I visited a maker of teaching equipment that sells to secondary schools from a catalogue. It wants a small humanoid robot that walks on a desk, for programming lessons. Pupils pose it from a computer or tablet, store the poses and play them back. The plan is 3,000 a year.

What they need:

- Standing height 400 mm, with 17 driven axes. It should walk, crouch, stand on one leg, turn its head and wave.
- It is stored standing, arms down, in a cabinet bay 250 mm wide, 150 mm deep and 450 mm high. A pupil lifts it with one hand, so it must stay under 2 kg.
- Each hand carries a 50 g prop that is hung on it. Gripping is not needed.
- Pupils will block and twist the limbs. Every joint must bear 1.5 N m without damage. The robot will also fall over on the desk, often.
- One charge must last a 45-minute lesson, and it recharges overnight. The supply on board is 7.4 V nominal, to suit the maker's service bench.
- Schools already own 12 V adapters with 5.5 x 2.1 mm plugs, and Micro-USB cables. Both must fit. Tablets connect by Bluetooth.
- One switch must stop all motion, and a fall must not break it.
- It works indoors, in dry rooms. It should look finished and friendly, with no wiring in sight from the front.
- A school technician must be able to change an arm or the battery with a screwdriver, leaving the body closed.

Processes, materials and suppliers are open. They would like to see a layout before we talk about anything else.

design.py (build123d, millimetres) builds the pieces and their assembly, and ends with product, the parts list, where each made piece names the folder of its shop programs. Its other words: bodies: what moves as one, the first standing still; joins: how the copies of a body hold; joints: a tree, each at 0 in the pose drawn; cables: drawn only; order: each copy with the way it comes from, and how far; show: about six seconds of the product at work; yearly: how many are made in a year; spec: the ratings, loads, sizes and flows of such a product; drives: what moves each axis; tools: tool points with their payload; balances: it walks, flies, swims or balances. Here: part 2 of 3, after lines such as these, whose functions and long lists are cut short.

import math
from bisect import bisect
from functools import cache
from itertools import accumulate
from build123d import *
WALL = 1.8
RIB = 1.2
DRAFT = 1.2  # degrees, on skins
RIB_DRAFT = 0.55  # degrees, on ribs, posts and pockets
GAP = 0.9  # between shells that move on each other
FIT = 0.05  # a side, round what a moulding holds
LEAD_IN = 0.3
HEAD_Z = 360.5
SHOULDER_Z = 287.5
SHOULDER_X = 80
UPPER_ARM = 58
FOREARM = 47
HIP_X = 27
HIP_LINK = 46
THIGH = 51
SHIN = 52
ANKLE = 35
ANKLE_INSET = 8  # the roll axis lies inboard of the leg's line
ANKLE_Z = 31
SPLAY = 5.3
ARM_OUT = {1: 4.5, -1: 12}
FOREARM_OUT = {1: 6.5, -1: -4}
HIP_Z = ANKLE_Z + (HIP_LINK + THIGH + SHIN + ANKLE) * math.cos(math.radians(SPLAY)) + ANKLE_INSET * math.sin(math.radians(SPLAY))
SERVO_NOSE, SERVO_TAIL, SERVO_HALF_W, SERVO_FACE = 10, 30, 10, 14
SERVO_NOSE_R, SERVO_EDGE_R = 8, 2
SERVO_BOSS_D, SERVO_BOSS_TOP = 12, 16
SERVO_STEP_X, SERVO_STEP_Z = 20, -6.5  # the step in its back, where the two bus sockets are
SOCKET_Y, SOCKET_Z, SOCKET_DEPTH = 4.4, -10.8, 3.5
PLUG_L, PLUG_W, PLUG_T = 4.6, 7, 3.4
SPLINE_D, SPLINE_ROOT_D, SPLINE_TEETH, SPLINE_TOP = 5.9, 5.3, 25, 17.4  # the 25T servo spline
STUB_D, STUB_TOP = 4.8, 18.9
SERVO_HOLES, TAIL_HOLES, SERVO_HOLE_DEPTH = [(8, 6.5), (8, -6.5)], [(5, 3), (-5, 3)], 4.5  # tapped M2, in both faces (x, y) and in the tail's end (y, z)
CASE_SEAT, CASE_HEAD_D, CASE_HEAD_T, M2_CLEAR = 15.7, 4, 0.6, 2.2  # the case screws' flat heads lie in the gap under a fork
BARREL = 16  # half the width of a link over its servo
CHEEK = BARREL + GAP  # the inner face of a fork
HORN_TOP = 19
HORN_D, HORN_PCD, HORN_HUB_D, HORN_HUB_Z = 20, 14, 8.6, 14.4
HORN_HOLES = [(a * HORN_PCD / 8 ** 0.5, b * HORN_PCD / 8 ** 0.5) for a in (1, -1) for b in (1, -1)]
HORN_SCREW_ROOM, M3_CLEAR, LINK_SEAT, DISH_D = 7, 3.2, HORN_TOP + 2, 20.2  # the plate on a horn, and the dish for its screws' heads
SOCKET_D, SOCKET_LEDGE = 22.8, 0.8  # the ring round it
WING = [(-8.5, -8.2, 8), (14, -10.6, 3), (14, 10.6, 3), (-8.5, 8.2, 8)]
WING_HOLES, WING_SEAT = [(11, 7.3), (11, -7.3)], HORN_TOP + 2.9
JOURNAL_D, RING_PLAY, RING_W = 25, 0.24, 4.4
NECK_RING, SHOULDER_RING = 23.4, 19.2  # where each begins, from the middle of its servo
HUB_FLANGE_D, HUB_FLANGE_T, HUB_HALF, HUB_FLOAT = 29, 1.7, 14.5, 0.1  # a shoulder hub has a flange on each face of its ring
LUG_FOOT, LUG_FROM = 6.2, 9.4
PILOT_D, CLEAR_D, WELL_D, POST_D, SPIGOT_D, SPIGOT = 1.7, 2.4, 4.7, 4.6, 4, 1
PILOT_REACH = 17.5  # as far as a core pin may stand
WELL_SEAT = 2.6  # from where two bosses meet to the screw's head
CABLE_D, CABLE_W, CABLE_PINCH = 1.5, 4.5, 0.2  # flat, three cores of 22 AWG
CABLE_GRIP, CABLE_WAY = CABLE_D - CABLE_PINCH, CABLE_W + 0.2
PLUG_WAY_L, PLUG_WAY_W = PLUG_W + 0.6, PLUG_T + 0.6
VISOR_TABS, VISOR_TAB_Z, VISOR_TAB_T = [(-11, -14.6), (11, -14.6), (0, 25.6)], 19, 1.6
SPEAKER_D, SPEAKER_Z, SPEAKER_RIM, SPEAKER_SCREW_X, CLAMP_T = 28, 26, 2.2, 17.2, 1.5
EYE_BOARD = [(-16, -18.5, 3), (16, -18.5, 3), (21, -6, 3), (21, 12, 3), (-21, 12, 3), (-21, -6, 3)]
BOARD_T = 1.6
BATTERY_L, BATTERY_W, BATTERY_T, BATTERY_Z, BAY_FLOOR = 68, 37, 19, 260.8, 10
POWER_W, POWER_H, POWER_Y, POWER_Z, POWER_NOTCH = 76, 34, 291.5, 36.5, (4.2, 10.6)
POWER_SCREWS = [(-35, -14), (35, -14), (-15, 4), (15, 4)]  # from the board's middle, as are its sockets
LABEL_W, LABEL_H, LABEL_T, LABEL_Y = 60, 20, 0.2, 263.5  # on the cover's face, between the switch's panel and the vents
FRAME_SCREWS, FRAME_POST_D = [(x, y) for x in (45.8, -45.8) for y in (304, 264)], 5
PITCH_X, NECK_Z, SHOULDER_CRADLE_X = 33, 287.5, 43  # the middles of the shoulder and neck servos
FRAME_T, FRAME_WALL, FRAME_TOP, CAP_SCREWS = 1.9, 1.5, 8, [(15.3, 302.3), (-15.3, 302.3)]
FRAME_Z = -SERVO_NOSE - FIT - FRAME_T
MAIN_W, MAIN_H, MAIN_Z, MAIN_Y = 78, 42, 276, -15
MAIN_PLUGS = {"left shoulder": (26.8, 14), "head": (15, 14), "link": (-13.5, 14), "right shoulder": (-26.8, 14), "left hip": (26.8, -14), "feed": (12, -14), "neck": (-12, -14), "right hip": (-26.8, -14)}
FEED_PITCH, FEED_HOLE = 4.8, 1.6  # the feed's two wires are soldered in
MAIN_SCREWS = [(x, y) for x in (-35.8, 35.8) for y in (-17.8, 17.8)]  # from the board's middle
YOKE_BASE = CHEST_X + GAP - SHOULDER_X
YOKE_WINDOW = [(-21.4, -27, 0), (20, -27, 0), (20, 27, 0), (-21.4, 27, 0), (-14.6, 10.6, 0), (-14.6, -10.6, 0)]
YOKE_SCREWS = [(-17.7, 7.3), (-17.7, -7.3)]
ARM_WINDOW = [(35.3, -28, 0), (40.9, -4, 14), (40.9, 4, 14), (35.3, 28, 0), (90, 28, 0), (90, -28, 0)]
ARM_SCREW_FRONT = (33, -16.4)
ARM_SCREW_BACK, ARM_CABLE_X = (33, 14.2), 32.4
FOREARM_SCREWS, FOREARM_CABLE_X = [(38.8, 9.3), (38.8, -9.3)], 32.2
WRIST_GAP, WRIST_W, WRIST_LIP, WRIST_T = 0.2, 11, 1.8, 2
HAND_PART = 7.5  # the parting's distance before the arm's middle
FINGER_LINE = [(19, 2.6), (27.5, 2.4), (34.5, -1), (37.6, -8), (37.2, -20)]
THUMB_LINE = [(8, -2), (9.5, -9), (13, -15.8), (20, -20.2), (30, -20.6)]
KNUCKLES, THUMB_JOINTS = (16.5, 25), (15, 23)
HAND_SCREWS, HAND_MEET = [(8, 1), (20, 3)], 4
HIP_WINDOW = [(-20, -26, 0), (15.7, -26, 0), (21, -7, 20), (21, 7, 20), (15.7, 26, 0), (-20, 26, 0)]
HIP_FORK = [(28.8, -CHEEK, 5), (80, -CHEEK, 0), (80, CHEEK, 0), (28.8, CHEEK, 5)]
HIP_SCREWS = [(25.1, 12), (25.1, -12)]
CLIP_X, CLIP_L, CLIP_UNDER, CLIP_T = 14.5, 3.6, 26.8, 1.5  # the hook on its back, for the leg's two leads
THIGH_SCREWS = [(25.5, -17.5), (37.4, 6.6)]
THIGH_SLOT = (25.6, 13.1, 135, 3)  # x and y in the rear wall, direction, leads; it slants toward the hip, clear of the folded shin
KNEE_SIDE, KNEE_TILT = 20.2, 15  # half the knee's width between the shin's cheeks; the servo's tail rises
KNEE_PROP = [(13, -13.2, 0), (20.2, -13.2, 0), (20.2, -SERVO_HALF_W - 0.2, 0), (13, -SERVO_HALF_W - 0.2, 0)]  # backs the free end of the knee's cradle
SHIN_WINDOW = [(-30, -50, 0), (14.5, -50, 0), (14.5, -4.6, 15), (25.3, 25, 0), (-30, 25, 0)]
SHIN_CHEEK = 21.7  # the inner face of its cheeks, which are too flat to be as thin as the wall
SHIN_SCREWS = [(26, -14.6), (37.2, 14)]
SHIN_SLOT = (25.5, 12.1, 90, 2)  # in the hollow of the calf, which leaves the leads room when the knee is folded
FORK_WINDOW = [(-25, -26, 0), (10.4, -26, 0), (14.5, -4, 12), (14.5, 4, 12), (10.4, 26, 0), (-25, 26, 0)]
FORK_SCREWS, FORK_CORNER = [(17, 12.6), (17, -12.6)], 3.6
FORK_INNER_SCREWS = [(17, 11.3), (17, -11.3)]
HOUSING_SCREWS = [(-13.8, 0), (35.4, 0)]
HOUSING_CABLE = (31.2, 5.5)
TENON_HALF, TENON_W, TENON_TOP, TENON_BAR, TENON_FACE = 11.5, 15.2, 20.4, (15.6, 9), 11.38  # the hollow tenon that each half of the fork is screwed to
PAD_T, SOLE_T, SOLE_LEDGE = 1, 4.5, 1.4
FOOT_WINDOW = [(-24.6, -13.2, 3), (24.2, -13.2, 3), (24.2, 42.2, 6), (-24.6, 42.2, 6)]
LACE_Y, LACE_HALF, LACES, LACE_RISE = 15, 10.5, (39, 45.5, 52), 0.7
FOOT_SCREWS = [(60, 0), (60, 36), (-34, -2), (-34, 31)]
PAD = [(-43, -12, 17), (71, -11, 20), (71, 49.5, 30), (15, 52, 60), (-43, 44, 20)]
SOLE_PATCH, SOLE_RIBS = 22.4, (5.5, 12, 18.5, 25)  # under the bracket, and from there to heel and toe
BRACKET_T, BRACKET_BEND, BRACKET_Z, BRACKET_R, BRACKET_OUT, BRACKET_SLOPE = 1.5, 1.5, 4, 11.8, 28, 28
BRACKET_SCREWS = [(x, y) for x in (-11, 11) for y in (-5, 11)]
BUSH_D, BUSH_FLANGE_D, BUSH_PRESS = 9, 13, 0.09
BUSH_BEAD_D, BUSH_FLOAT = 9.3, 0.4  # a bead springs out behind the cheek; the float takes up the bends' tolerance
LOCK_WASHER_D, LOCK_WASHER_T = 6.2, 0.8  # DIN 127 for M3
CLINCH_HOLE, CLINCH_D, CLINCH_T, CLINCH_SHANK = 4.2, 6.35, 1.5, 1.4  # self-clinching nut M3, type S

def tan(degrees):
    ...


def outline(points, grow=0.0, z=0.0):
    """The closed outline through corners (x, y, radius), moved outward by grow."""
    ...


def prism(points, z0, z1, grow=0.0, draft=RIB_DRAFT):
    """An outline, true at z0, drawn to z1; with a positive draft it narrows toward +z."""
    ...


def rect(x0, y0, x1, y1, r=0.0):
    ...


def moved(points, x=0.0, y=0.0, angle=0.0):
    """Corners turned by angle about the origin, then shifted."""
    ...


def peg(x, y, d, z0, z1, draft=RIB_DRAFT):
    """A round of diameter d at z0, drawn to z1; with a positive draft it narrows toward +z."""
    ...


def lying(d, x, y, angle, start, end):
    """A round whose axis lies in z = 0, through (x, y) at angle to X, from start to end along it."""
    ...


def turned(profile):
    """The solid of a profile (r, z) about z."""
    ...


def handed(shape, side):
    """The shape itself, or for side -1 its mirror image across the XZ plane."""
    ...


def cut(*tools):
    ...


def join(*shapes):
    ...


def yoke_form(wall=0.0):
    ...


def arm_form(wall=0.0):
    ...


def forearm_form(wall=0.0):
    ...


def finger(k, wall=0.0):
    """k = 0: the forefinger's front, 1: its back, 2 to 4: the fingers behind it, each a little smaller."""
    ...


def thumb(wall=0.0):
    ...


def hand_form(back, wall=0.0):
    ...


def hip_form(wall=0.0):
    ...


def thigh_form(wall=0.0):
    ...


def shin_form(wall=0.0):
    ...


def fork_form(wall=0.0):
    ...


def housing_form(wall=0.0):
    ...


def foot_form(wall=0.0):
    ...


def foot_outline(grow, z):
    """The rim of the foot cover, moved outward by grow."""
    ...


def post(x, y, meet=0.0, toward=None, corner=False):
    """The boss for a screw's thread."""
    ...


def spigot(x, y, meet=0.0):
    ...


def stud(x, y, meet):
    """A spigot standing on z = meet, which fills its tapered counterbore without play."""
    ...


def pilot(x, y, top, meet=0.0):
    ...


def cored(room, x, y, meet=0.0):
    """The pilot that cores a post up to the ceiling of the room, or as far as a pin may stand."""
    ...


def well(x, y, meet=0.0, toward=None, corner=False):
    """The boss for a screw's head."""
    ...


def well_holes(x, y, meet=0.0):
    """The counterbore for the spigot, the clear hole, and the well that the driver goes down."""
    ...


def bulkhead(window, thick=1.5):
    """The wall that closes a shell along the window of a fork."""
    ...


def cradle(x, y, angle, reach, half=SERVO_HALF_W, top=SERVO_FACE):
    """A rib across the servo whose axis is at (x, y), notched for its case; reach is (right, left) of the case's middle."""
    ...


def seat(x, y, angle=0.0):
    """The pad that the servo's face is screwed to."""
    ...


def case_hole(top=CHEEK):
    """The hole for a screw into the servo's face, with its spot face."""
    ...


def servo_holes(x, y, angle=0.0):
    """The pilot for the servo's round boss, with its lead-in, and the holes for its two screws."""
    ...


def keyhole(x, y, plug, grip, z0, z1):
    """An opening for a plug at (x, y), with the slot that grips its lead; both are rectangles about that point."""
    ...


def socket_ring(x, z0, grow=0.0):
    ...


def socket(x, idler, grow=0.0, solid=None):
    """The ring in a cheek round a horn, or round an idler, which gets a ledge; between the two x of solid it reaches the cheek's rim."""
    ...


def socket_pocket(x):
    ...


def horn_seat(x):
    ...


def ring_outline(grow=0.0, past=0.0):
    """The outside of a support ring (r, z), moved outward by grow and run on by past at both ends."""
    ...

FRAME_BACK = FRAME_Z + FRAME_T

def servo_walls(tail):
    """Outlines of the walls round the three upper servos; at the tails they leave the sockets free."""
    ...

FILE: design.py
def make_torso_frame():
    (x, top), (ear, ear_y), low = FRAME_SCREWS[0], CAP_SCREWS[0], MAIN_Z - MAIN_H / 2
    dip, throat = SHOULDER_Z + SERVO_HALF_W + 2.3, NECK_Z + SERVO_FACE  # the leads pass over these edges
    half = [(MAIN_W / 2 + 1, low, 3), (x + 4, low + 6.5, 3), (x + 4, top + 4, 3.9), (x - 8.8, top + 4, 2), (x - 8.8, dip, 2), (ear + 4, dip, 1), (ear + 4, ear_y + 3, 2), (ear - 3.3, ear_y + 3, 2), (ear - 3.3, throat, 1)]
    with BuildPart() as part:
        join(prism(half + [(-x, y, r) for x, y, r in half[::-1]], FRAME_Z, FRAME_BACK, 0, 0))
        join(*[prism(w, FRAME_BACK - 0.5, FRAME_TOP, 0.1) for w in servo_walls(False)])
        join(*[peg(*p, POST_D, FRAME_TOP, FRAME_BACK - 0.5) for p in CAP_SCREWS], *[peg(*p, SPIGOT_D, FRAME_TOP - 0.5, FRAME_TOP + SPIGOT, 3) for p in CAP_SCREWS])
        join(*[peg(x, MAIN_Z + y, 5, MAIN_Y, FRAME_Z + 0.5, -RIB_DRAFT) for x, y in MAIN_SCREWS])
        r = FRAME_POST_D / 2 + FIT  # each post of the chest stands with its whole end on the frame, in a collar
        join(*[Pos(*p, FRAME_Z) * turned([(r, 0.5), (r, 0), (r + 0.15, -SPIGOT), (r + 1.05, -SPIGOT), (r + 1.05, 0.5)]) for p in FRAME_SCREWS])
        cut(*[peg(*p, CLEAR_D, -20, -5, 0) for p in FRAME_SCREWS], *[peg(*p, PILOT_D + 0.1, FRAME_TOP + 2, FRAME_TOP - PILOT_REACH, -RIB_DRAFT) for p in CAP_SCREWS])
        cut(*[pilot(x, MAIN_Z + y, FRAME_BACK + 0.5, MAIN_Y) for x, y in MAIN_SCREWS])
        cut(*[prism(rect(s * 8, low + 5, s * 28, low + 16, 3), -20, -5, 0, 0) for s in (1, -1)])
    return part.part


CAP_Z = SERVO_TAIL
TAIL_SCREWS = [(s * (PITCH_X + z), SHOULDER_Z + y) for s in (1, -1) for y, z in TAIL_HOLES] + [(y, NECK_Z + z) for y, z in TAIL_HOLES]
POWER_POSTS = moved(POWER_SCREWS, 0, POWER_Y)


def make_frame_cap():
    (ear, ear_y), wide, low, top = CAP_SCREWS[0], SHOULDER_CRADLE_X - 1.5, SHOULDER_Z - 12.6, SHOULDER_Z + 12
    half = [(wide, low, 2), (wide, top, 1), (ear + 4, top, 0.6), (ear + 4, ear_y + 4, 3.9), (ear - 4, ear_y + 4, 3.9), (ear - 4, top, 0.6)]
    with BuildPart() as part:
        join(prism(half + [(-x, y, r) for x, y, r in half[::-1]], CAP_Z, CAP_Z + FRAME_T, 0, 0))
        join(*[prism(w, CAP_Z + 0.5, CAP_Z - 7, 0.02, -RIB_DRAFT) for w in servo_walls(True)])
        join(*[peg(*p, WELL_D + 2 * RIB, FRAME_TOP, CAP_Z + 0.5, -RIB_DRAFT) for p in CAP_SCREWS], *[peg(*p, POST_D, POWER_Z, CAP_Z + 0.5) for p in POWER_POSTS])
        cut(*[well_holes(*p, FRAME_TOP) for p in CAP_SCREWS], *[peg(*p, M2_CLEAR, CAP_Z - 1, POWER_Z, 0) for p in TAIL_SCREWS])
        cut(*[peg(*p, PILOT_D + 0.1, POWER_Z + 1, CAP_Z + FRAME_T - 0.35, -RIB_DRAFT) for p in POWER_POSTS])
    return part.part


def make_support_ring_half():
    r = (JOURNAL_D + RING_PLAY) / 2
    with BuildPart() as part:
        with BuildSketch(Plane.XZ):
            Polygon((r + LEAD_IN, 0), *ring_outline(), (r + LEAD_IN, RING_W), (r, RING_W - LEAD_IN), (r, LEAD_IN), align=None)
        revolve(axis=Axis.Z, revolution_arc=180)
    return part.part


HUB_IN, HUB_OUT = SHOULDER_RING - HUB_FLOAT, SHOULDER_RING + RING_W + HUB_FLOAT
LUG_Z = SHOULDER_X - PITCH_X + YOKE_SCREWS[0][0]
LUGS = [Plane((y, 0, LUG_Z), x_dir=(1, 0, 0), z_dir=(0, s, 0)).location for _, y in YOKE_SCREWS for s in (1, -1)]


def hub_pilot():
    return peg(0, 0, PILOT_D + 0.1, CHEEK + 2, LUG_FROM - 0.5, -RIB_DRAFT)


def make_shoulder_hub():
    """A spool on the shoulder's horn, with four lugs for the yoke: the arm comes off it while the torso stays shut."""
    r, foot = POST_D / 2, HUB_OUT + HUB_FLANGE_T
    with BuildPart() as part:
        with BuildSketch(Plane.XZ):
            Polygon((0, HUB_IN - HUB_FLANGE_T), (HUB_FLANGE_D / 2, HUB_IN - HUB_FLANGE_T), (HUB_FLANGE_D / 2, HUB_IN), (JOURNAL_D / 2, HUB_IN), (JOURNAL_D / 2, HUB_OUT), (0, HUB_OUT), align=None)
        revolve(axis=Axis.Z)
        with BuildSketch(Plane.XY.offset(HUB_OUT)):
            RectangleRounded(2 * HUB_HALF, 2 * CHEEK, 1)
        extrude(amount=HUB_FLANGE_T)
        with BuildSketch(Plane.XZ):
            for _, x in YOKE_SCREWS:
                add(Face(outline([(x - LUG_FOOT / 2, foot, 0), (x + LUG_FOOT / 2, foot, 0), (x + r - 0.35, LUG_Z + r, r), (x - r + 0.35, LUG_Z + r, r)])))
        extrude(amount=CHEEK, both=True)
        cut(prism(rect(-20, -LUG_FROM, 20, LUG_FROM), foot, 40, 0, -DRAFT))
        join(*[at * stud(0, 0, CHEEK) for at in LUGS])
        cut(*horn_seat(0), *[at * hub_pilot() for at in LUGS])
    return part.part


# ================================================================ Arms


def yoke_window():
    """The room for the upper arm, and the notch for the hub."""
    notch = prism(rect(YOKE_BASE - 2, -HUB_HALF - FIT, YOKE_WINDOW[4][0] + 1, HUB_HALF + FIT), CHEEK, -3)
    return prism(YOKE_WINDOW, -3, CHEEK).fuse(peg(0, 0, 2 * (CHEEK + 0.05), -3, CHEEK), notch)


def yoke_half(front):
    with BuildPart() as room:
        join(yoke_form(WALL))
        cut(socket(0, front, solid=(3, 20)), *[well(*p, CHEEK - 1, 180) for p in YOKE_SCREWS])
    with BuildPart() as part:
        join(yoke_form())
        cut(room.part)
        cut(yoke_window())
        cut(*([socket_pocket(0)] if front else horn_seat(0)), *[well_holes(*p, CHEEK) for p in YOKE_SCREWS])
    return part.part


def make_yoke_front():
    return yoke_half(True)


def make_yoke_back():
    return yoke_half(False)


def arm_window():
    return prism(ARM_WINDOW, -2, CHEEK)


@cache
def upper_arm_half(front):
    head, thread = (ARM_SCREW_FRONT, ARM_SCREW_BACK) if front else (ARM_SCREW_BACK, ARM_SCREW_FRONT)
    with BuildPart() as room:
        join(arm_form(WALL))
        cut(seat(0, 0), cradle(0, 0, 0, (25, 25), top=30), bulkhead(ARM_WINDOW), socket(UPPER_ARM, front))
        cut(*[kind(x, y, 0, 0 if y > 0 else -90, True) for kind, (x, y) in ((well, head), (post, thread))])
    with BuildPart() as part:
        join(arm_form())
        cut(room.part)
        join(spigot(*thread))
        cut(arm_window(), *servo_holes(0, 0), well_holes(*head), cored(arm_form(WALL), *thread))
        if front:
            cut(socket_pocket(UPPER_ARM))
        else:  # both horns of an arm lie at its back
            w, grip, reach = PLUG_WAY_W / 2, CABLE_GRIP / 2, SOCKET_Y + CABLE_WAY / 2
            cut(*horn_seat(UPPER_ARM))
            cut(*keyhole(ARM_CABLE_X, 0, (-1.2, -w, PLUG_WAY_L - 1.2, w), (-grip, -reach, grip, reach), 13, 30))
    return part.part


def make_upper_arm_front(side):
    return handed(upper_arm_half(True), side)


def make_upper_arm_back(side):
    return handed(upper_arm_half(False), -side)


def forearm_notches(inner):
    """The notches in the rim for the servo's bosses, the hand's neck and the lead."""
    wrist = prism(rect(FOREARM - 3, -HAND_PART - FIT, FOREARM + 2, HAND_PART + FIT), WRIST_W / 2 + FIT, -1)
    cable = prism(rect(FOREARM_CABLE_X - CABLE_GRIP / 2, SERVO_FACE + 0.5, FOREARM_CABLE_X + CABLE_GRIP / 2, 25), SOCKET_Y + CABLE_WAY / 2, -1)
    return [lying(SERVO_BOSS_D + 2 * FIT, 0, 0, 90, -20, 20), wrist, *[cable] * inner]


def forearm_case_hole(side):
    """Each half is screwed to both faces of the servo, which ties the halves together at the elbow"""
    x, z = SERVO_HOLES[0]
    return Pos(x, 0, z) * Rot(-90 * side, 0, 0) * case_hole(25)


@cache
def forearm_half(inner):
    with BuildPart() as room:
        join(forearm_form(WALL))
        cut(cradle(0, 0, 0, (25, 25), SERVO_FACE, SERVO_HALF_W), *[(well if inner else post)(*p, toward=a) for p, a in zip(FOREARM_SCREWS, (62, -62))])
    with BuildPart() as part:
        join(forearm_form())
        cut(room.part)
        cut(*forearm_notches(inner), forearm_case_hole(1), forearm_case_hole(-1))
        if inner:
            cut(*[well_holes(*p) for p in FOREARM_SCREWS])
        else:
            join(*[spigot(*p) for p in FOREARM_SCREWS])
            cut(*[cored(forearm_form(WALL), *p) for p in FOREARM_SCREWS])
    return part.part


def make_forearm_outer():
    return forearm_half(False)


def make_forearm_inner(side):
    return handed(forearm_half(True), -side)


def crease(line, along):
    """A thin slab across a finger, so far along its line."""
    path = Edge.make_spline(line)
    at, way = path @ (along / path.length), path % (along / path.length)
    return prism(moved(rect(-0.3, -7, 0.3, 7), at.X, at.Y, math.degrees(math.atan2(way.Y, way.X))), -1, 10, 0, -2)


WRIST_NECK = WRIST_GAP + WALL + 0.2


def wrist_room(grow=0.0):
    return prism(rect(-WRIST_NECK, WRIST_T - WRIST_W / 2, 4, WRIST_W / 2 - WRIST_T), -1, 2 * HAND_PART - WRIST_T + grow, grow)


@cache
def hand_half(back):
    with BuildPart() as room:
        join(hand_form(back, WALL))
        if back:
            join(wrist_room())
            cut(*[well(*p, HAND_MEET) for p in HAND_SCREWS])
    with BuildPart() as part:
        join(hand_form(back))
        if back:  # the neck and flange that the forearm closes on
            join(prism(rect(-WRIST_NECK - 0.5, -WRIST_W / 2, 1.2, WRIST_W / 2), 0, 2 * HAND_PART))
            join(prism(rect(-WRIST_NECK - WRIST_T, -WRIST_W / 2 - WRIST_LIP, -WRIST_NECK + 0.05, WRIST_W / 2 + WRIST_LIP), 0, 2 * HAND_PART - 0.2))
            cut(room.part)
            cut(*[well_holes(*p, HAND_MEET) for p in HAND_SCREWS])
        else:
            cut(*[crease(FINGER_LINE, x).cut(finger(0, 0.3)) for x in KNUCKLES], *[crease(THUMB_LINE, x).cut(thumb(0.3)) for x in THUMB_JOINTS])
            cut(room.part)
            join(*[peg(*p, POST_D, -HAND_MEET, 5.2, -RIB_DRAFT) for p in HAND_SCREWS], *[spigot(*p, -HAND_MEET) for p in HAND_SCREWS])
            cut(*[pilot(*p, 4.2, -HAND_MEET) for p in HAND_SCREWS])
    return part.part


def make_hand_front(side):
    return handed(hand_half(False), side)


def make_hand_back(side):
    return handed(hand_half(True), -side)


# ================================================================ Legs


def hip_windows():
    """The room for the pelvis above, and for the thigh below."""
    return [prism(HIP_WINDOW, -2, CHEEK), prism(HIP_FORK, -2, 30)]


def hip_horn_seat(side):
    """Half the pocket for a horn or idler whose axis lies in the parting, half the plate on it, and half its dish"""
    def band(shape, start, end):
        return shape & prism(rect(HIP_LINK - 12, side * start, HIP_LINK + 12, side * end), -1, 12, 8.5 * tan(RIB_DRAFT))

    def bore(d, end=40):
        return lying(d, HIP_LINK, 0, 90 * side, 10, end)

    corner = prism(rect(HIP_LINK - HORN_D / 2 + 0.6, side * 12, HIP_LINK - 3, side * 30), -1, HORN_D / 2 + 0.4)  # cored out beside the pocket
    return [band(bore(HORN_D + 2 * FIT).fuse(corner), CHEEK - 2, HORN_TOP), band(bore(DISH_D), LINK_SEAT, 30), bore(HORN_SCREW_ROOM, LINK_SEAT + 1)]


def hip_horn_holes(front):
    """The horn lies on the robot's left in both legs, and takes two screws from each half"""
    return [Pos(HIP_LINK + x, 0, z) * Rot(-90 if front else 90, 0, 0) * peg(0, 0, M3_CLEAR, HORN_TOP - 0.5, 30, 0) for x, z in HORN_HOLES if z > 0]


def clip_window():
    return prism(rect(CLIP_X - CLIP_L / 2 - 0.2, -CABLE_WAY / 2 - 1.5, CLIP_X + CLIP_L / 2 + 0.2, CABLE_WAY / 2), CLIP_UNDER, CHEEK + 2, 0, 3)


def clip():
    """A hook with a barb, moulded through the window under it"""
    w, top, barb = CABLE_WAY / 2, CLIP_UNDER + CLIP_T, CLIP_UNDER - CABLE_D
    with BuildPart() as hook:
        with BuildSketch(Plane.YZ.offset(CLIP_X)):
            Polygon((w, 22.5), (w + CLIP_T + 0.3, 22.5), (w + CLIP_T, top - 0.5), (w + CLIP_T - 0.5, top), (-w - 0.8, top), (-w - 1.3, top - 0.5), (-w - 1.3, barb + 0.5), (-w - 0.8, barb), (-w - 0.2, barb), (-w, CLIP_UNDER), (w, CLIP_UNDER), align=None)
        extrude(amount=CLIP_L, both=True)
        add(prism(rect(CLIP_X - CLIP_L / 2, -9, CLIP_X + CLIP_L / 2, 9), 22, 30), mode=Mode.INTERSECT)
    return hook.part


def hip_link_half(front):
    r = WELL_D / 2 + RIB
    with BuildPart() as room:
        join(hip_form(WALL))
        blocks = [prism(rect(HIP_LINK - SOCKET_D / 2, s * (CHEEK + 0.5), HIP_LINK + 16, s * 30), -2, 30, 0, -RIB_DRAFT) for s in (1, -1)]
        bosses = [post(x, y, toward=0).cut(prism(HIP_FORK, -3, 61, 0.5, 0)) if front else prism(rect(x - 5.5, y - r, x + 3.2, y + r), -2, 30, 0, -RIB_DRAFT) for x, y in HIP_SCREWS]
        cut(bulkhead(HIP_WINDOW), bulkhead(HIP_FORK), *blocks, *bosses)
        if front:
            cut(prism(rect(-20, -20, WING[1][0] + 1.3, 20), CHEEK - 1, 30, 0, -RIB_DRAFT).cut(prism(WING, CHEEK - 2, 31, -1)), *[well(*p, CHEEK) for p in WING_HOLES])
            cut(*[prism(moved(rect(-4.5, -RIB, 0, RIB), x, y, math.copysign(15, y)), -2, 30, 0, -RIB_DRAFT) for x, y in HIP_SCREWS])
        else:
            cut(socket(0, True, solid=(-20, 6.5)))
    with BuildPart() as part:
        join(hip_form())
        cut(room.part)
        cut(*hip_windows())
        cut(*hip_horn_seat(1), *hip_horn_seat(-1))
        cut(*hip_horn_holes(front))
        if front:
            join(*[spigot(*p) for p in HIP_SCREWS])
            cut(prism(WING, HORN_TOP, CHEEK - 2, FIT, 1.5), *[cored(hip_form(WALL), *p) for p in HIP_SCREWS])
            cut(*[Pos(*p) * turned([(0, CHEEK), (M2_CLEAR / 2, CHEEK), (M2_CLEAR / 2, WING_SEAT), (WELL_D / 2, WING_SEAT), (WELL_D / 2 + 0.1, 28), (0, 28)]) for p in WING_HOLES])
        else:
            join(clip())
            cut(socket_pocket(0), *[well_holes(*p) for p in HIP_SCREWS], clip_window().cut(clip()))
    return part.part


def make_hip_link_front():
    return hip_link_half(True)


def make_hip_link_back():
    return hip_link_half(False)


SLOT_END = CABLE_WAY / 2 - SOCKET_Z - 0.4


def lead_slot(x, y, angle, leads):
    """The slot in a leg shell's rear wall, which grips leads that lie on each other"""
    half = (leads * CABLE_D - CABLE_PINCH) / 2
    return prism(moved(rect(-9, -half, 9, half), x, y, angle), SLOT_END, -1) & prism(rect(x - 9, y - 1.8, x + 9, y + 4), -2, 20, 0, 0)


def lead_tongue(x, y, angle, leads):
    """The other half's tongue, which shuts the slot behind the leads"""
    half, lean, t = ((leads * CABLE_D - CABLE_PINCH) / 2 - FIT) / math.sin(math.radians(angle)), tan(90 - angle), WALL / 2 - 0.2
    corners = [(x + way * half + lean * dy, y + dy, 0.3) for way, dy in ((-1, -t), (1, -t), (1, t), (-1, t))]
    return prism(corners, 0.5, CABLE_WAY - SLOT_END, 0, -RIB_DRAFT)


KNEE_ANGLE = -90 - KNEE_TILT


def thigh_half(screwed):
    with BuildPart() as room:
        join(thigh_form(WALL))
        cut(seat(0, 0), seat(THIGH, 0, KNEE_ANGLE), cradle(0, 0, 0, (25, 25)), cradle(THIGH, 0, KNEE_ANGLE, (13, 20)), *[(well if screwed else post)(*p, toward=a) for p, a in zip(THIGH_SCREWS, (220, None))])
        cut(prism(moved(KNEE_PROP, THIGH, 0, KNEE_ANGLE), -2, 30, 0, -RIB_DRAFT))
    with BuildPart() as part:
        join(thigh_form())
        cut(room.part)
        cut(*servo_holes(0, 0), *servo_holes(THIGH, 0, KNEE_ANGLE))
        if screwed:
            cut(*[well_holes(*p) for p in THIGH_SCREWS], lead_slot(*THIGH_SLOT))
        else:
            join(*[spigot(*p) for p in THIGH_SCREWS], lead_tongue(*THIGH_SLOT))
            cut(*[cored(thigh_form(WALL), *p) for p in THIGH_SCREWS])
    return part.part


def make_thigh_horn_side():
    return thigh_half(False)


def make_thigh_idler_side():
    return handed(thigh_half(True), -1)


def shin_window():
    """The room for the knee: all between the cheeks but their sockets."""
    return prism(SHIN_WINDOW, -2, KNEE_SIDE + GAP).cut(socket_ring(0, CHEEK))


def shin_half(screwed):
    with BuildPart() as room:
        join(shin_form(WALL))
        cut(seat(SHIN, 0, 180), cradle(SHIN, 0, 180, (25, 25), top=30), bulkhead(SHIN_WINDOW), socket(0, screwed, 0.3), *[(well if screwed else post)(*p, toward=a) for p, a in zip(SHIN_SCREWS, (-48, 90))])
        cut(prism(SHIN_WINDOW, SHIN_CHEEK, 40, 0.6, 0).cut(peg(0, 0, HORN_D + 1.2, CHEEK, 41, 0)))
    with BuildPart() as part:
        join(shin_form())
        cut(room.part)
        cut(shin_window(), *servo_holes(SHIN, 0, 180))
        if screwed:
            cut(socket_pocket(0), *[well_holes(*p) for p in SHIN_SCREWS], lead_slot(*SHIN_SLOT))
        else:
            join(*[spigot(*p) for p in SHIN_SCREWS], lead_tongue(*SHIN_SLOT))
            cut(*horn_seat(0), *[cored(shin_form(WALL), *p) for p in SHIN_SCREWS])
    return part.part


def make_shin_horn_side():
    return shin_half(False)


def make_shin_idler_side():
    return handed(shin_half(True), -1)


def fork_windows():
    """The room for the shin, its corners rounded, and the notch for the housing's tenon."""
    with BuildPart() as window:
        join(prism(FORK_WINDOW, -2, CHEEK))
        fillet(window.faces().sort_by(Axis.Z)[-1].edges().filter_by(lambda e: e.center().X > 0), FORK_CORNER)
    x, wide, middle = ANKLE - TENON_TOP - 0.1, TENON_W + 0.1, TENON_BAR[1] + 1.5
    notch = [(x - 4, -middle, 0), (x, -middle, 0), (x, -wide, 0), (ANKLE, -wide, 0), (ANKLE, wide, 0), (x, wide, 0), (x, middle, 0), (x - 4, middle, 0)]
    return [window.part, prism(notch, TENON_HALF + FIT, -1)]


def ankle_fork_half(outer):
    """Either half may get the horn, which lies on the robot's left in both legs"""
    screws, r = FORK_SCREWS if outer else FORK_INNER_SCREWS, WELL_D / 2 + RIB
    with BuildPart() as room:
        join(fork_form(WALL))
        corners = [prism(rect(x - 5, y - math.copysign(r, y), x + 6, 2 * y), TENON_HALF - 1, 30, 0, -RIB_DRAFT) for x, y in screws]
        cut(bulkhead(FORK_WINDOW), socket(0, False, solid=(-20, 3)), *corners)
    with BuildPart() as part:
        join(fork_form())
        cut(room.part)
        cut(*fork_windows())
        join(*[peg(*p, 2 * r - 0.4, TENON_FACE, TENON_HALF + 0.5, 0) for p in screws])
        cut(*horn_seat(0), *[well_holes(*p, TENON_FACE) for p in screws])
    return part.part


def make_ankle_fork_outer():
    return ankle_fork_half(True)


def make_ankle_fork_inner():
    return ankle_fork_half(False)


def tenon_end(side):
    """The place of the fork's screw in the outer (1) or inner end of the tenon, with Z along the screw."""
    x, z = (FORK_SCREWS if side > 0 else FORK_INNER_SCREWS)[0]
    return Pos(ANKLE_INSET, ANKLE - x, z) * Rot(0, 90 * side, 0)


def tenon_pilot():
    return peg(0, 0, PILOT_D + 0.1, TENON_FACE + 2, 0.8, -RIB_DRAFT)


@cache
def ankle_housing_half(front):
    with BuildPart() as room:
        join(housing_form(WALL))
        cut(seat(0, 0), cradle(0, 0, 0, (25, 25), top=30), *[(well if front else post)(*p, toward=a) for p, a in zip(HOUSING_SCREWS, (180, 0))])
    with BuildPart() as part:
        join(housing_form())
        cut(room.part)
        join(*[tenon_end(s) * stud(0, 0, TENON_FACE) for s in (1, -1)])
        cut(*servo_holes(0, 0), *[tenon_end(s) * tenon_pilot() for s in (1, -1)])
        if front:
            cut(*[well_holes(*p) for p in HOUSING_SCREWS])
        else:
            join(*[spigot(*p) for p in HOUSING_SCREWS])
            cut(*[cored(housing_form(WALL), *p) for p in HOUSING_SCREWS])
            w, grip = CABLE_WAY / 2, CABLE_GRIP / 2
            cut(*keyhole(*HOUSING_CABLE, (1.1 - PLUG_WAY_L, -w - PLUG_WAY_W, 1.1, -w), (-grip, -w - 2, grip, w), 12, 20))
    return part.part


def make_ankle_housing_front(side):
    return handed(ankle_housing_half(True), side)


def make_ankle_housing_back(side):
    return handed(ankle_housing_half(False), -side)


# ================================================================ Feet


def bracket_cheek():
    """A cheek's outline: across the foot, and up from the bracket's underside."""
    r, up = BRACKET_R, ANKLE_Z - BRACKET_Z
    crown = up + r / math.cos(math.radians(BRACKET_SLOPE))
    return [(-r, 0, 0), (BRACKET_OUT, 0, 0), (BRACKET_OUT, crown - BRACKET_OUT * tan(BRACKET_SLOPE), 6), (-r, crown + r * tan(BRACKET_SLOPE), r)]


def make_foot_bracket(side):
    up, wide = ANKLE_Z - BRACKET_Z, HORN_TOP + BRACKET_T
    with BuildPart() as part:
        with BuildSketch(Plane.XZ):
            RectangleRounded(2 * wide, 100, BRACKET_BEND + BRACKET_T, align=(Align.CENTER, Align.MIN))
            with Locations((0, BRACKET_T)):
                RectangleRounded(2 * HORN_TOP, 97, BRACKET_BEND, align=(Align.CENTER, Align.MIN), mode=Mode.SUBTRACT)
        extrude(amount=50, both=True)
        with BuildSketch(Plane.YZ):
            add(Face(outline(bracket_cheek())))
        extrude(amount=30, both=True, mode=Mode.INTERSECT)
        with BuildSketch(Plane.YZ):  # the front cheek takes the bush
            with Locations((0, up)):
                Circle(BUSH_D / 2)
        extrude(amount=30, mode=Mode.SUBTRACT)
        with BuildSketch(Plane.YZ):  # the rear cheek is screwed to the horn
            with Locations((0, up)):
                Circle(HORN_SCREW_ROOM / 2)
                with Locations(*HORN_HOLES):
                    Circle(M3_CLEAR / 2)
        extrude(amount=-30, mode=Mode.SUBTRACT)
        cut(*[peg(x, y, CLINCH_HOLE, -1, 3, 0) for x, y in BRACKET_SCREWS])
    return handed(part.part, side)


@cache
def foot_cover():
    with BuildPart() as room:
        join(foot_form(WALL))
        cut(*[post(*p) for p in FOOT_SCREWS])
    with BuildPart() as part:
        join(foot_form())
        laces = [rect(x - 1.7, LACE_Y - LACE_HALF, x + 1.7, LACE_Y + LACE_HALF, 1.6) for x in LACES] + [rect(FOOT_WINDOW[1][0] + 1, LACE_Y - LACE_HALF, LACES[0] - 4.6, LACE_Y + LACE_HALF, 3)]
        raised, sunk = Pos(0, 0, LACE_RISE) * foot_form(), Pos(0, 0, -LACE_RISE) * foot_form()
        join(*[(prism(lace, 8, 35, 0, 0) & raised).cut(sunk) for lace in laces])
        cut(room.part)
        join(*[spigot(*p) for p in FOOT_SCREWS])
        cut(*[cored(foot_form(WALL), *p) for p in FOOT_SCREWS])
    return part.part


def make_foot_cover(side):
    return handed(foot_cover(), side)


SOLE_SEAT, SOLE_FLOOR = -2.4, 1.9 - SOLE_T

@cache
def sole():
    floor, patch = SOLE_FLOOR, BRACKET_Z - PAD_T - SOLE_T
    with BuildPart() as part:
        join(Solid.make_loft([foot_outline(g, z) for g, z in ((SOLE_LEDGE - 1, -SOLE_T), (SOLE_LEDGE - 0.1, 1.2 - SOLE_T), (SOLE_LEDGE, 0))], ruled=True))
        ribs = [prism(rect(s * (SOLE_PATCH - 1), y - 0.7, s * 90, y + 0.7), floor - 0.5, -0.2, 0, 2) for y in SOLE_RIBS for s in (1, -1)]
        cut(Solid.make_loft([foot_outline(-1.5, floor), foot_outline(-1.3, 1)], ruled=True).cut(*ribs))
        join(prism(rect(-SOLE_PATCH, -10, SOLE_PATCH, 29.5, 3), floor - 0.5, patch, 0, 2), *[peg(*p, WELL_D + 2 * RIB, floor - 0.5, 0, 2) for p in FOOT_SCREWS])
        mouth = SPIGOT_D / 2 + FIT
        cut(*[Pos(*p) * turned([(0, 1), (mouth + 0.1, 1), (mouth, -SPIGOT - 0.05), (CLEAR_D / 2, -SPIGOT - 0.05), (CLEAR_D / 2, SOLE_SEAT), (WELL_D / 2, SOLE_SEAT), (WELL_D / 2 + 0.1, -6), (0, -6)]) for p in FOOT_SCREWS])
        cut(*[Pos(x, y, -SOLE_T) * turned([(0, -1), (3.45, -1), (3.45, 0), (1.65, 1.8), (1.65, 5), (0, 5)]) for x, y in BRACKET_SCREWS])
    return part.part


def make_sole(side):
    return handed(sole(), side)


PAD_HOLES = [(*p, 7) for p in BRACKET_SCREWS] + [(*p, 5) for p in FOOT_SCREWS]  # the screws come out without the pad


def make_sole_pad():
    with BuildPart() as part:
        join(prism(PAD, 0, PAD_T, 0, 0))
        cut(*[peg(x, y, d, -1, 2, 0) for x, y, d in PAD_HOLES])
    return part.part


# ================================================================ What every joint has


def spline_outline(grow=0.0):
    steps = [(0.12, SPLINE_D), (0.38, SPLINE_ROOT_D), (0.62, SPLINE_ROOT_D), (0.88, SPLINE_D)]
    return [((d / 2 + grow) * math.cos(a), (d / 2 + grow) * math.sin(a), 0) for k in range(SPLINE_TEETH) for t, d in steps for a in [math.tau * (k + t) / SPLINE_TEETH]]


def horn(plate, holes, thread):
    with BuildPart() as part:
        join(plate, turned([(0, HORN_HUB_Z), (HORN_HUB_D / 2 - 0.1, HORN_HUB_Z), (HORN_HUB_D / 2, CHEEK + 0.5), (0, CHEEK + 0.5)]))
        chamfer(part.faces().sort_by(Axis.Z)[-1].edges(), LEAD_IN)
        fillet(part.edges().filter_by(GeomType.CIRCLE).filter_by(lambda e: e.is_closed).sort_by(Axis.Z)[-1], 0.6)
        cut(prism(spline_outline(0.02), HORN_HUB_Z - 1, SPLINE_TOP, 0, 0), peg(0, 0, 3.2, 10, 25, 0))
        cut(*[peg(x, y, thread, CHEEK - 1, 25, 0) for x, y in holes])
    return part.part


def make_horn():
    return horn(peg(0, 0, HORN_D, CHEEK, HORN_TOP, 0), HORN_HOLES, 3)


def make_wing_horn():
    return horn(prism(WING, HORN_TOP, CHEEK, 0, -1), WING_HOLES, 2)


def make_idler():
    with BuildPart() as part:
        join(peg(0, 0, HORN_D, CHEEK, HORN_TOP, 0), peg(0, 0, HORN_HUB_D, SERVO_BOSS_TOP + 0.1, CHEEK + 0.5, 0))
        chamfer(part.faces().sort_by(Axis.Z)[-1].edges(), LEAD_IN)
        r = STUB_D / 2 + 0.1
        cut(turned([(0, 15), (r + 1.4, 15), (r, SERVO_BOSS_TOP + 0.4), (r, STUB_TOP - 0.1), (3.2, STUB_TOP - 0.1), (3.2, 25), (0, 25)]))
    return part.part


def make_ankle_bush():
    r, tight, outer = STUB_D / 2 + 0.1, (BUSH_D + BUSH_PRESS) / 2, HORN_TOP + BRACKET_T
    nose, floor = SERVO_BOSS_TOP + BUSH_FLOAT, STUB_TOP - BUSH_FLOAT
    with BuildPart() as part:
        with BuildSketch(Plane.XZ):
            Polygon((r, nose), (BUSH_D / 2 - 0.4, nose), (BUSH_BEAD_D / 2, HORN_TOP - 0.5), (tight, HORN_TOP - 0.1), (tight, outer), (BUSH_FLANGE_D / 2, outer),
                    (BUSH_FLANGE_D / 2, outer + 0.9), (BUSH_FLANGE_D / 2 - 0.5, outer + 1.3), (3.15, outer + 1.3), (3.05, floor), (r, floor), align=None)
        revolve(axis=Axis.Z)
    return part.part


# ================================================================ Boards, bare


def board(corners, holes):
    with BuildPart() as part:
        with BuildSketch():
            add(Face(outline(corners)))
            with Locations(*holes):
                Circle(CLEAR_D / 2, mode=Mode.SUBTRACT)
        extrude(amount=BOARD_T, dir=(0, 0, 1))
    return part.part


MAIN_BOARD = rect(-MAIN_W / 2, -MAIN_H / 2, MAIN_W / 2, MAIN_H / 2, 2)


def make_main_board():
    with BuildPart() as part:
        join(board(MAIN_BOARD, MAIN_SCREWS))
        with Locations(MAIN_PLUGS["feed"]), GridLocations(FEED_PITCH, 1, 2, 1):
            Hole(FEED_HOLE / 2)
    return part.part


def make_power_board():
    x, y, (ear, notch) = POWER_W / 2, POWER_H / 2, POWER_NOTCH
    return board([(-x, -y, 1), (x, -y, 1), (x, y, 3), (ear, y, 0), (ear, notch, 3.5), (-ear, notch, 3.5), (-ear, y, 0), (-x, y, 3)], POWER_SCREWS)


def make_eye_board():
    return board(EYE_BOARD, VISOR_TABS[:2])


# ================================================================ Bought parts


def plug_shape(x, length, grow=0.0):
    """A three-pole bus plug with one chamfered corner as its key."""
    w, t = PLUG_W / 2 + grow, PLUG_T / 2
    return Solid.extrude(Face(Wire.make_polygon([(x, -w, -t), (x, w, -t), (x, w, t - 1), (x, w - 1, t), (x, -w, t)])), (length, 0, 0))


def make_servo_case():
    with BuildPart() as part:
        join(prism([(-SERVO_NOSE, -SERVO_HALF_W, SERVO_NOSE_R), (SERVO_TAIL, -SERVO_HALF_W, 2.5), (SERVO_TAIL, SERVO_HALF_W, 2.5), (-SERVO_NOSE, SERVO_HALF_W, SERVO_NOSE_R)], -SERVO_FACE, SERVO_FACE, 0, 0))
        fillet(part.faces().sort_by(Axis.Z)[0].edges() + part.faces().sort_by(Axis.Z)[-1].edges(), SERVO_EDGE_R)
        join(peg(0, 0, SERVO_BOSS_D, -SERVO_BOSS_TOP, SERVO_BOSS_TOP, 0), peg(0, 0, STUB_D, -STUB_TOP, 0, 0))
        cut(prism(rect(SERVO_STEP_X, -15, 40, 15), -20, SERVO_STEP_Z, 0, 0), *[Pos(0, s * SOCKET_Y, SOCKET_Z) * plug_shape(SERVO_STEP_X - SOCKET_DEPTH, PLUG_L) for s in (1, -1)])
        cut(peg(0, 0, HORN_HUB_D + 0.8, SERVO_FACE, 20, 0), peg(0, 0, 6.06, 3.95, 15, 0), peg(0, 0, 3, -20, 7.5 - STUB_TOP, 0))
        cut(*[peg(*p, 2, s * (SERVO_FACE - SERVO_HOLE_DEPTH), s * BARREL, 0) for p in SERVO_HOLES for s in (1, -1)])
        cut(*[Pos(0, y, z) * lying(2, 0, 0, 0, SERVO_TAIL - SERVO_HOLE_DEPTH, SERVO_TAIL + 1) for y, z in TAIL_HOLES])
    return part.part


def make_servo_output():
    with BuildPart() as part:
        join(peg(0, 0, 6, 4, HORN_HUB_Z - 0.2, 0), prism(spline_outline(), SERVO_FACE - 1, SPLINE_TOP, 0, 0))
        tip = SPLINE_ROOT_D / 2 - 0.1
        cut(peg(0, 0, 3, SPLINE_TOP - 6.5, 20, 0), turned([(tip, SPLINE_TOP), (tip + 1, SPLINE_TOP - 1), (tip + 1, SPLINE_TOP)]))
    return part.part


def make_bus_plug():
    with BuildPart() as part:
        join(plug_shape(0, PLUG_L, 0.02))
    return part.part


def screw(profile, top, recess):
    """A screw of that profile, with a cross recess or a hexagon socket in its top."""
    with BuildPart() as part:
        join(turned(profile))
        with BuildSketch(Plane.XY.offset(top)):
            if top:
                Rectangle(recess, recess / 4.5)
                Rectangle(recess / 4.5, recess)
            else:
                RegularPolygon(recess / 2, 6, major_radius=False)
        extrude(amount=-max(0.55 * top, 1), mode=Mode.SUBTRACT)
    return part.part


def make_tapping_screw(length):
    return screw([(0, -length), (0.2, -length), (1.1, 1.76 - length), (1.1, 0), (2.1, 0), (2.1, 1.06), (1.4, 1.83), (0, 1.83)], 1.83, 2.3)


def make_forming_screw(length):
    """Blunt, so that its thread is full to the end."""
    return screw([(0, -length), (0.85, -length), (1.1, 0.25 - length), (1.1, 0), (1.95, 0), (1.95, 0.9), (1.3, 1.5), (0, 1.5)], 1.5, 2.1)


def make_pan_screw(d, length):
    head, high, crown = {2: (4, 1.6, 2.4), 3: (5.6, 2.4, 3.2)}[d]
    return screw([(0, -length), (0.38 * d, -length), (d / 2, 0.12 * d - length), (d / 2, 0), (head / 2, 0), (head / 2, 0.45 * high), (crown / 2, high), (0, high)], high, 0.9 * crown)


def make_case_screw(length):
    r = CASE_HEAD_D / 2
    return screw([(0, -length), (0.76, -length), (1, 0.24 - length), (1, 0), (r, 0), (r, CASE_HEAD_T), (0, CASE_HEAD_T)], CASE_HEAD_T, 1.5)


def make_washer_screw(length):
    """M3 with a captive spring washer, pressed flat on z = 0."""
    with BuildPart() as part:
        join(Pos(0, 0, LOCK_WASHER_T) * make_pan_screw(3, length), peg(0, 0, LOCK_WASHER_D, 0, LOCK_WASHER_T, 0))
    return part.part


def make_countersunk_screw(length):
    return screw([(0, -length), (1.2, -length), (1.5, 0.3 - length), (1.5, -1.86), (3.36, 0), (0, 0)], 0, 2)


def make_clinch_nut():
    with BuildPart() as part:
        shank = CLINCH_HOLE / 2 + 0.03
        join(turned([(1.5, -CLINCH_SHANK), (shank, -CLINCH_SHANK), (shank, 0), (CLINCH_D / 2, 0), (CLINCH_D / 2, CLINCH_T), (1.5, CLINCH_T)]))
    return part.part


def make_battery():
    with BuildPart() as part:
        with BuildSketch(Plane.YZ):
            SlotOverall(BATTERY_W, BATTERY_T, rotation=90)
        extrude(amount=BATTERY_L / 2, both=True)
    return part.part


def make_speaker():
    with BuildPart() as part:
        r = SPEAKER_D / 2
        join(turned([(0, -3.5), (7.5, -3.5), (7.5, -1.5), (r - 3, 0), (r, 0), (r, SPEAKER_RIM), (r - 2, SPEAKER_RIM), (4, 1), (0, 1.6)]))
    return part.part


def make_switch():
    with BuildPart() as part:
        Box(21, 15, 2, align=(Align.CENTER, Align.CENTER, Align.MIN))
        Box(19, 12.7, 11, align=(Align.CENTER, Align.CENTER, Align.MAX))
        with Locations((-3.5, 0, 0), (3.5, 0, 0)):
            Box(0.8, 4.8, 17.1, align=(Align.CENTER, Align.CENTER, Align.MAX))
        with BuildSketch(Plane.XZ):
            Polygon((-8.3, 1), (8.3, 1), (8.3, 5.1), (-8.3, 2.1), align=None)
        extrude(amount=5, both=True)
        with BuildSketch(Plane.XZ):  # the two sprung barbs
            for s in (1, -1):
                Polygon(*[(s * 9.4, -8), (s * 10.1, -WALL - 0.6), (s * 10.1, -WALL), (s * 9.4, -WALL)][::s], align=None)
        extrude(amount=3, both=True)
    return part.part


def make_warning_label():
    with BuildPart() as part:
        join(prism(rect(-LABEL_W / 2, -LABEL_H / 2, LABEL_W / 2, LABEL_H / 2, 2), 0, LABEL_T, 0, 0))
    return part.part


def make_charge_socket():
    with BuildPart() as part:
        join(turned([(0, -13), (3.25, -13), (3.25, -8), (4, -8), (4, 0), (5, 0), (5, 2), (2.85, 2), (2.85, -7), (1.05, -7), (1.05, 0.5), (0, 0.5)]))
    return part.part


def make_socket_nut():
    with BuildPart() as part:
        with BuildSketch():
            RegularPolygon(6.5, 6, major_radius=False)
            Circle(4, mode=Mode.SUBTRACT)
        extrude(amount=4)
    return part.part


# ================================================================ Where the links stand

FRONT = Plane((0, 0, 0), x_dir=(0, 0, -1), z_dir=(0, -1, 0)).location  # a half with X down and its face forward
LEFT = Plane((0, 0, 0), x_dir=(0, 0, -1), z_dir=(1, 0, 0)).location  # a half with X down and its face to the left
FACING = Rot(90, 0, 0)  # a half with Y up and its face forward
OVER = Rot(180, 0, 0)  # the opposite half
ABOUT = Rot(0, 0, 180)
SIDES = (1, -1)
NAME = {1: "left", -1: "right"}

head_at = Pos(0, 0, HEAD_Z)
yoke_at = {s: Pos(s * SHOULDER_X, 0, SHOULDER_Z) * FRONT * Rot(0, 0, 90 * s) for s in SIDES}
arm_at = {s: Pos(s * SHOULDER_X, 0, SHOULDER_Z) * Rot(0, -s * ARM_OUT[s], 0) * FRONT for s in SIDES}
elbow_at = {s: arm_at[s] * Pos(UPPER_ARM, 0, 0) * Rot(0, 0, s * (FOREARM_OUT[s] - ARM_OUT[s])) for s in SIDES}
forearm_at = {s: elbow_at[s] * Rot(-90 * s, 0, 0) for s in SIDES}  # Z outward
hand_at = {s: elbow_at[s] * Pos(FOREARM + WRIST_GAP, 0, HAND_PART) for s in SIDES}
leg_at = {s: Pos(s * HIP_X, 0, HIP_Z) * Rot(0, -s * SPLAY, 0) for s in SIDES}
hip_at = {s: leg_at[s] * FRONT for s in SIDES}
thigh_at = {s: leg_at[s] * LEFT * Pos(HIP_LINK, 0, 0) for s in SIDES}
shin_at = {s: thigh_at[s] * Pos(THIGH, 0, 0) for s in SIDES}
fork_at = {s: shin_at[s] * Pos(SHIN, 0, 0) * (Location() if s > 0 else OVER) for s in SIDES}  # Z outward
housing_at = {s: hip_at[s] * Pos(HIP_LINK + THIGH + SHIN + ANKLE, -s * ANKLE_INSET, 0) * Rot(0, 0, 90 * s) for s in SIDES}
roll_at = {s: housing_at[s] * Rot(0, 0, -s * SPLAY) for s in SIDES}
foot_at = {s: Pos(housing_at[s].position.X, 0, PAD_T + SOLE_T) * Rot(0, 0, -90) for s in SIDES}
BACKWARD = ABOUT * FACING


# ================================================================ The plan of assembly: each copy's place, its body and its way in

PLACES, BODIES, JOINS, JOINTS, DRIVES, CASES, UNITS = {}, {"torso": []}, [], [], [], {}, {}
DOWN = (0, 0, -1)


def point(at, p=(0, 0, 0)):
    return [round(v, 4) for v in (at * Pos(*p)).position]


def way(at, d=(0, 0, 1)):
    return [round(v, 6) for v in ((at * Pos(*d)).position - at.position).normalized()]


def copy(piece, link, at):
    PLACES.setdefault(piece, []).append(at)
    BODIES.setdefault(link, []).append(name := f"{piece}-{len(PLACES[piece])}")
    return name


def put(names, at=None, d=(0, 0, 1), travel=60):
    """A step: these come in from the direction d of the frame at."""
    names = [names] if isinstance(names, str) else names
    return {"put": names} if at is None else {"put": names, "from": way(at, d), "travel": travel}


def fit(piece, link, at, d=(0, 0, 1), travel=60):
    return put(copy(piece, link, at), at, d, travel)


def drive_in(piece, link, at, spots, z, flip=1, travel=60):
    """Screws whose heads bear at height z of the frame at."""
    return put([copy(piece, link, at * Pos(x, flip * y, z)) for x, y in spots], at, travel=travel)


def servo(joint, on, moves, case_link, case_at, horn_at, axis, limits, plugs=(), after=None):
    """One driven joint, whose whole range is free after those others have moved aside; gives the group of its servo, with the plugs of leads whose other ends are still free."""
    unit = [copy("Servo case", case_link, case_at), copy("Servo output", moves if case_link == on else on, horn_at)]
    JOINTS.append({"name": joint, "type": "hinge", "on": on, "moves": moves, "at": point(case_at), "axis": axis, "range": [round(v, 1) for v in limits], **({"after": after} if after else {})})
    DRIVES.append({"joint": joint, "by": unit, "rated": 0.5, "peak": 1.5, "speed": 300})
    CASES[joint], UNITS[joint] = (case_link, case_at, moves if case_link == on else on, horn_at), unit
    return {"group": f"{joint} servo", "steps": [put(unit), *([plug_in(joint, plugs)] if plugs else [])]}


def plug_in(joint, sockets=SIDES):
    """The plugs come down into the step of the case while its shell lies open, and are pushed home."""
    link, at = CASES[joint][:2]
    plugs = [copy("Bus plug", link, at * Pos(SERVO_STEP_X - SOCKET_DEPTH, p * SOCKET_Y, SOCKET_Z)) for p in sockets]
    JOINS.extend([name, UNITS[joint][0], "press"] for name in plugs)  # a friction lock
    return {"put": plugs, "path": [[round(v * length, 3) for v in way(at, d)] for d, length in (((1, 0, 0), SOCKET_DEPTH + LEAD_IN), (DOWN, 40))]}


def case_screws(joint, faces=SIDES):
    """Two screws into the servo's face on the horn's side (1), and two on the idler's."""
    link, at = CASES[joint][:2]
    return [drive_in("Case screw", link, at if face > 0 else at * OVER, SERVO_HOLES, CASE_SEAT, travel=20) for face in faces]


def link_screws(joint):
    return drive_in("Link screw", *CASES[joint][2:], HORN_HOLES, LINK_SEAT, travel=24)


def horn_on(joint, piece="Horn"):
    _, _, link, at = CASES[joint]
    return [fit(piece, link, at, travel=20), fit("Horn screw", link, at * Pos(0, 0, HORN_TOP), travel=20)]


def idler_on(joint, piece="Idler"):
    case_link, case_at, link, at = CASES[joint]
    return [fit(piece, link, at * OVER, travel=20), fit("Horn screw", case_link, case_at * OVER * Pos(0, 0, STUB_TOP), travel=20)]


def leg_steps(s):
    n = NAME[s]
    hip, thigh, shin, ankle, foot = (f"{n} {link}" for link in ("hip link", "thigh", "shin", "ankle", "foot"))
    across, back, sole_at = way(thigh_at[s]), housing_at[s] * OVER, foot_at[s]
    forward, ankle_at = [-v for v in across], shin_at[s] * Pos(SHIN, 0, 0)
    steps = [
        servo(f"{n} hip roll", "torso", hip, "torso", Pos(s * HIP_X, 0, HIP_Z) * FRONT * ABOUT, hip_at[s], [0, -s, 0], (-10 - SPLAY, 60 - SPLAY), (-s,), after={"left shoulder roll": 80, "right shoulder roll": 80, f"{NAME[-s]} hip roll": 18}),
        servo(f"{n} hip pitch", hip, thigh, thigh, thigh_at[s], thigh_at[s], forward, (-45, 90)),
        servo(f"{n} knee", thigh, shin, thigh, shin_at[s] * Rot(0, 0, KNEE_ANGLE), shin_at[s], across, (0, 110)),
        servo(f"{n} ankle pitch", shin, ankle, shin, ankle_at * ABOUT, ankle_at, forward, (-55, 55)),
        servo(f"{n} ankle roll", ankle, foot, ankle, back, roll_at[s] * OVER, [0, -s, 0], (SPLAY - 25, SPLAY + 25), (-s,)),
    ]
    roll_horn, roll_screw = horn_on(f"{n} ankle roll")
    under = sole_at * OVER
    base = sole_at * Pos(0, 0, BRACKET_Z - PAD_T - SOLE_T)
    steps.append({"group": f"{n} bracket", "steps": [put(bracket := copy(f"Foot bracket {n}", foot, base)), nuts := drive_in("Clinch nut", foot, base, BRACKET_SCREWS, BRACKET_T, s)]})
    steps.append({"group": f"{n} foot unit", "steps": [
        put(copy(f"Ankle housing back {n}", ankle, back)),
        put(f"@{n} ankle roll servo", housing_at[s]),
        fit(f"Ankle housing front {n}", ankle, housing_at[s]),
        drive_in("Shell screw", ankle, housing_at[s], HOUSING_SCREWS, WELL_SEAT),
        *case_screws(f"{n} ankle roll"),
        roll_horn,
        put(f"@{n} bracket", base, DOWN),
        roll_screw,
        drive_in("Bracket screw", foot, roll_at[s] * OVER, HORN_HOLES, HORN_TOP + BRACKET_T),
        *(bush := idler_on(f"{n} ankle roll", "Ankle bush")),
        fit(f"Foot cover {n}", foot, sole_at, DOWN),
        plate := fit(f"Sole {n}", foot, sole_at, DOWN),
        drive_in("Sole screw", foot, under, BRACKET_SCREWS, SOLE_T, -s),
        drive_in("Shell screw", foot, under, FOOT_SCREWS, -SOLE_SEAT, -s),
        pad := put(copy("Sole pad", foot, sole_at * (Pos(0, 0, -SOLE_T - PAD_T) if s > 0 else Pos(0, 0, -SOLE_T) * OVER)), under),
    ]})
    JOINS.extend([[name, bracket, "press"] for name in bush[0]["put"] + nuts["put"]] + [[pad["put"][0], plate["put"][0], "glue"]])  # the nuts are clinched into the sheet as they are pressed
    idle = thigh_at[s] * OVER
    steps.append({"group": f"{n} thigh unit", "steps": [
        put(copy("Thigh horn side", thigh, thigh_at[s])),
        put(f"@{n} hip pitch servo", idle), put(f"@{n} knee servo", idle),
        plug_in(f"{n} hip pitch"), plug_in(f"{n} knee", (-1,)),
        fit("Thigh idler side", thigh, idle),
        drive_in("Shell screw", thigh, idle, THIGH_SCREWS, WELL_SEAT, -1),
        *case_screws(f"{n} hip pitch"), *case_screws(f"{n} knee"),
        *horn_on(f"{n} hip pitch"), *idler_on(f"{n} hip pitch"), *horn_on(f"{n} knee"), *idler_on(f"{n} knee"),
    ]})
    steps.append({"group": f"{n} shin unit", "steps": [
        put(copy("Shin horn side", shin, shin_at[s])),
        put(f"@{n} ankle pitch servo", idle),
        *case_screws(f"{n} ankle pitch", (1,)), *horn_on(f"{n} ankle pitch"),
    ]})
    outer = [fit("Ankle fork outer", ankle, fork_at[s], travel=80), drive_in("Shell screw", ankle, fork_at[s], FORK_SCREWS, TENON_FACE + WELL_SEAT)]
    inner = [fit("Ankle fork inner", ankle, fork_at[s] * OVER, travel=80), drive_in("Shell screw", ankle, fork_at[s] * OVER, FORK_INNER_SCREWS, TENON_FACE + WELL_SEAT)]
    horn_side, idler_side = (outer, inner)[::s]
    steps.append({"group": f"{n} leg", "steps": [  # from the foot up, so that each lead is plugged in before its shell is shut
        put(f"@{n} foot unit"),
        *horn_side,
        put(f"@{n} shin unit", idle, travel=90), link_screws(f"{n} ankle pitch"),
        put(f"@{n} thigh unit", idle), link_screws(f"{n} knee"),
        plug_in(f"{n} ankle pitch"),
        fit("Shin idler side", shin, shin_at[s] * OVER),
        drive_in("Shell screw", shin, shin_at[s] * OVER, SHIN_SCREWS, WELL_SEAT, -1),
        *case_screws(f"{n} ankle pitch", (-1,)), *idler_on(f"{n} ankle pitch"),
        *idler_side,
    ]})
    return steps


def hip_steps(s):
    n, back = NAME[s], hip_at[s] * OVER
    return [
        *case_screws(f"{n} hip roll"), *horn_on(f"{n} hip roll", "Wing horn"), *idler_on(f"{n} hip roll"),
        fit("Hip link back", f"{n} hip link", back),
        put(f"@{n} leg", hip_at[s], travel=110),
        fit("Hip link front", f"{n} hip link", hip_at[s]),
        drive_in("Shell screw", f"{n} hip link", back, HIP_SCREWS, WELL_SEAT),
        drive_in("Plate screw", f"{n} hip link", hip_at[s], WING_HOLES, WING_SEAT),
        link_screws(f"{n} hip pitch"),
    ]
